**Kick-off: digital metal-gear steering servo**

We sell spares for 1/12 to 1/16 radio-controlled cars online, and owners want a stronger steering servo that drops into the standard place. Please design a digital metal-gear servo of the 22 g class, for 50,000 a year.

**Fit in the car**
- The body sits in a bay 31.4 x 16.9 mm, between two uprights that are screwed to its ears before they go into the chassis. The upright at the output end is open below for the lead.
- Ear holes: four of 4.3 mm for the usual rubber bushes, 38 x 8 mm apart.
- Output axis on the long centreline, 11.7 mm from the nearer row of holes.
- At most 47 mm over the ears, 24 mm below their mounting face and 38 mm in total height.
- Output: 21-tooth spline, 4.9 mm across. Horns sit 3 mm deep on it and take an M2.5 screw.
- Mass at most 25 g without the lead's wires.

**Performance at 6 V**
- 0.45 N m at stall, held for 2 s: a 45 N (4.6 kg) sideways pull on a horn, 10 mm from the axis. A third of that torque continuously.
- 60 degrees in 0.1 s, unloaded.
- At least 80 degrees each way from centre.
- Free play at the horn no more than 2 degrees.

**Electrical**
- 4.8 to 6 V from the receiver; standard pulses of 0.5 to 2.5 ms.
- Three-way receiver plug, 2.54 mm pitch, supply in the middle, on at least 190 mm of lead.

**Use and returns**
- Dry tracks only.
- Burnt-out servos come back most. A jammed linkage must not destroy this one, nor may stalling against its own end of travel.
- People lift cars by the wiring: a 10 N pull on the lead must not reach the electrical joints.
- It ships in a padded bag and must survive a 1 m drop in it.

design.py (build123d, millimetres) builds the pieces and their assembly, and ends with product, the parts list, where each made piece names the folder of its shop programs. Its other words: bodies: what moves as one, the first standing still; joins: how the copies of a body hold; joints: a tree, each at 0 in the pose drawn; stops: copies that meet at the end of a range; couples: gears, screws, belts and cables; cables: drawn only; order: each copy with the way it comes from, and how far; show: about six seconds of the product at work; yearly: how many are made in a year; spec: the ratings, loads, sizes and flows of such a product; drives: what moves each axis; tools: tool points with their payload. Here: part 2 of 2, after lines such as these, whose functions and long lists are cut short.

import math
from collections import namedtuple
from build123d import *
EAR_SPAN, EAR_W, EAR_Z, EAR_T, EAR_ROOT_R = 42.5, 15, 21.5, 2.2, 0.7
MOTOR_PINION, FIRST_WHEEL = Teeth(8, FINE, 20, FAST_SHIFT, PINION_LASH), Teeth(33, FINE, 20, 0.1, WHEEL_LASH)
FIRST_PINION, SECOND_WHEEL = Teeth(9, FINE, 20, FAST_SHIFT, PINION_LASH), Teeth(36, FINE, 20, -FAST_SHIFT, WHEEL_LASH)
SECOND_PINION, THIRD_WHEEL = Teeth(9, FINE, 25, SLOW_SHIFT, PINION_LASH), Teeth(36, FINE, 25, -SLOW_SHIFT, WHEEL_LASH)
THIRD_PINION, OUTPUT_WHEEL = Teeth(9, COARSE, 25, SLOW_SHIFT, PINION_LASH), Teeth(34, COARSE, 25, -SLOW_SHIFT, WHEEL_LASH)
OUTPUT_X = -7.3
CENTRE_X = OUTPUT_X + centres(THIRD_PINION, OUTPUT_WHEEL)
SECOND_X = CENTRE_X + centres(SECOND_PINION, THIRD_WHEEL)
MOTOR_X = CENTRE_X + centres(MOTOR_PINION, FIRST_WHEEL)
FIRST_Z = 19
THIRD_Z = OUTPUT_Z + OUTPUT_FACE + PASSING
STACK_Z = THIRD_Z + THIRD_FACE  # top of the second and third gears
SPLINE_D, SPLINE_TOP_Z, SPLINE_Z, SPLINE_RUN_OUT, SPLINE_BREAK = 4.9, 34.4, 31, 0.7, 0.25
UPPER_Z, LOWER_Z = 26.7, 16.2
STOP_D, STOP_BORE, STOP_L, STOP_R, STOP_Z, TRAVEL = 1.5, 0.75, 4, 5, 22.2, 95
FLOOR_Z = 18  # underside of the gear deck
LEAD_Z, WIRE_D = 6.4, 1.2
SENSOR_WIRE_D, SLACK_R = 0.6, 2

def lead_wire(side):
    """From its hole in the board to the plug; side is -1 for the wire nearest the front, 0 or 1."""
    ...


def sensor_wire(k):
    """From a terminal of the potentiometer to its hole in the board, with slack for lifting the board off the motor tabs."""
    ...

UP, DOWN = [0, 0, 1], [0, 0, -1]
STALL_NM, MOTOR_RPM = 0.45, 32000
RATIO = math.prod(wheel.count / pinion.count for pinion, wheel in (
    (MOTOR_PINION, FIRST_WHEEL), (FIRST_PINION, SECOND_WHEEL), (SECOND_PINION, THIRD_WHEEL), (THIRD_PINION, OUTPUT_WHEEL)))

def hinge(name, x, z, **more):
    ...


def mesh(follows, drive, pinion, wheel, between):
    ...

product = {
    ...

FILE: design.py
    # In each case, the seats of pins, bearing and dowels are cored from one mould half.
    "joins": [
        ["First pinion-1", "First wheel-1", "press"], ["Second pinion-1", "Second wheel-1", "press"],
        ["Third pinion-1", "Third wheel-1", "press"], ["Motor pinion-1", "Motor shaft-1", "press"],
        ["Stop pin-1", "Output gear-1", "press"], ["Sensor key-1", "Output gear-1", "press"],
        ["Lower outer ring-1", "Middle case-1", "press"], ["Upper outer ring-1", "Top case-1", "press"],
        ["Centre pin-1", "Middle case-1", "press"], ["Second pin-1", "Middle case-1", "press"],
        ["Motor can-1", "Middle case-1", "glue"], ["Control board-1", "Motor can-1", "solder"],
        ["Pad-1", "Control board-1", "glue"], ["Label-1", "Top case-1", "glue"],
    ],
    # The controller commands 90 degrees each way; the stops lie 5 further, and the sensor's track ends 15 beyond them.
    "joints": [
        hinge("output", OUTPUT_X, UPPER_Z, range=[-TRAVEL, TRAVEL]),
        hinge("third gear", CENTRE_X, THIRD_Z), hinge("second gear", SECOND_X, STACK_Z - 1),
        hinge("first gear", CENTRE_X, FIRST_Z + 1), hinge("rotor", MOTOR_X, FLOOR_Z),
    ],
    "stops": [{"joint": "output", "at": end, "between": ["Stop pin-1", "Top case-1"]} for end in (-TRAVEL, TRAVEL)],
    "couples": [
        mesh("third gear", "output", THIRD_PINION, OUTPUT_WHEEL, ["Third pinion-1", "Output gear-1"]),
        mesh("second gear", "third gear", SECOND_PINION, THIRD_WHEEL, ["Second pinion-1", "Third wheel-1"]),
        mesh("first gear", "second gear", FIRST_PINION, SECOND_WHEEL, ["First pinion-1", "Second wheel-1"]),
        mesh("rotor", "first gear", MOTOR_PINION, FIRST_WHEEL, ["Motor pinion-1", "First wheel-1"]),
    ],
    # 2.8 mN m x 249.3 x 65% gives 0.45 N m at stall. After 2 s the controller falls back to a third of it, the working load.
    # Unloaded, 32000 rpm / 249.3 is 60 degrees in 0.078 s; getting up to speed adds about 0.015 s.
    "drives": [{"joint": "output", "by": ["Motor can-1", "Motor shaft-1"], "rated": STALL_NM / 3, "peak": STALL_NM,
                "speed": round(6 * MOTOR_RPM / RATIO, 1), "brake": False}],
    "tools": [{"on": "Output gear-1", "at": [OUTPUT_X, 0, SPLINE_TOP_Z], "payload_kg": 4.6}],
    # Rail VCC: 4.8 to 6 V from the receiver, 1.8 A at stall, by the red and brown wires (26 AWG, 2.2 A) and the plug (3 A).
    # Rail +3V3: from the regulator U2, 5 mA, for the controller U1, the potentiometer and the thermistor.
    # Motor: the bridge Q1 to Q4 (12 A), which also brakes it between pulses, through two tabs soldered into the board.
    # Thermistor RT1: on the board beside the motor's can, to the converter of U1.
    # Potentiometer: three wires to the board; its wiper goes through a filter to the converter of U1.
    "cables": [
        *({"d": WIRE_D, "finish": f"{colour} plastic", "through": lead_wire(side)}
          for side, colour in ((-1, "#f0962d"), (0, "#c22a3c"), (1, "#5a3430"))),
        *({"d": SENSOR_WIRE_D, "finish": f"{colour} plastic", "through": sensor_wire(k)}
          for k, colour in enumerate(("red", "white", "black"))),
    ],
    # Plug and strain relief are on the lead before it is soldered to the board; their steps only lay them in place
    "order": [
        {"put": ["Middle case-1"]},
        {"put": ["Lower inner ring-1", "Lower outer ring-1"], "from": UP, "travel": 8},
        {"put": ["Centre pin-1", "Second pin-1"], "from": UP, "travel": 8},
        {"put": ["Potentiometer body-1", "Potentiometer shaft-1"], "from": DOWN, "travel": 18},
        {"put": ["Sensor screw-1", "Sensor screw-2"], "from": DOWN, "travel": 16},
        {"group": "motor", "steps": [{"put": ["Motor can-1", "Motor shaft-1"]}, {"put": ["Motor pinion-1"], "from": UP, "travel": 4}]},
        {"put": ["@motor"], "from": DOWN, "travel": 20},
        {"put": ["Control board-1"], "from": DOWN, "travel": 4},
        {"put": ["Pad-1"], "from": DOWN, "travel": 3},
        {"group": "first gear", "steps": [{"put": ["First wheel-1"]}, {"put": ["First pinion-1"], "from": UP, "travel": 3}]},
        {"put": ["@first gear"], "from": UP, "travel": 11},
        {"group": "second gear", "steps": [{"put": ["Second wheel-1"]}, {"put": ["Second pinion-1"], "from": UP, "travel": 3}]},
        {"put": ["@second gear"], "from": UP, "travel": 10},
        {"group": "output gear", "steps": [
            {"put": ["Output gear-1"]},
            {"put": ["Stop pin-1"], "from": UP, "travel": 13},
            {"put": ["Sensor key-1"], "from": DOWN, "travel": 6}]},
        {"group": "third gear", "steps": [{"put": ["Third wheel-1"]}, {"put": ["Third pinion-1"], "from": DOWN, "travel": 3}]},
        {"put": ["@output gear"], "from": UP, "travel": 14},
        {"put": ["@third gear"], "from": UP, "travel": 14},
        {"group": "top", "steps": [{"put": ["Top case-1"]}, {"put": ["Upper inner ring-1", "Upper outer ring-1"], "from": DOWN, "travel": 11}]},
        {"put": ["@top"], "from": UP, "travel": 17},
        {"put": ["Strain relief-1"], "from": DOWN, "travel": 1.5},
        {"put": ["Bottom cover-1"], "from": DOWN, "travel": 10},
        {"put": [f"Case screw-{k}" for k in (1, 2, 3, 4)], "from": DOWN, "travel": 25},
        {"put": ["Label-1"], "from": UP, "travel": 3},
        {"put": ["Plug-1"], "from": UP, "travel": 5},
    ],
    "show": [{"move": {"output": angle}, "seconds": seconds} for angle, seconds in ((90, 1.2), (-90, 2), (45, 1.4), (-30, 0.9), (0, 0.5))],
    # Power and loads are those at stall.
    "spec": {"grams": 22, "volts": 6, "watts": 10.8, "size": [EAR_SPAN, None, SPLINE_TOP_Z], "loads": [
        {"joint": "output", "newton_metres": STALL_NM},
        {"on": "Output gear-1", "newtons": 45, "way": [0, 1, 0], "at": [OUTPUT_X, 0, SPLINE_TOP_Z]}]},
}
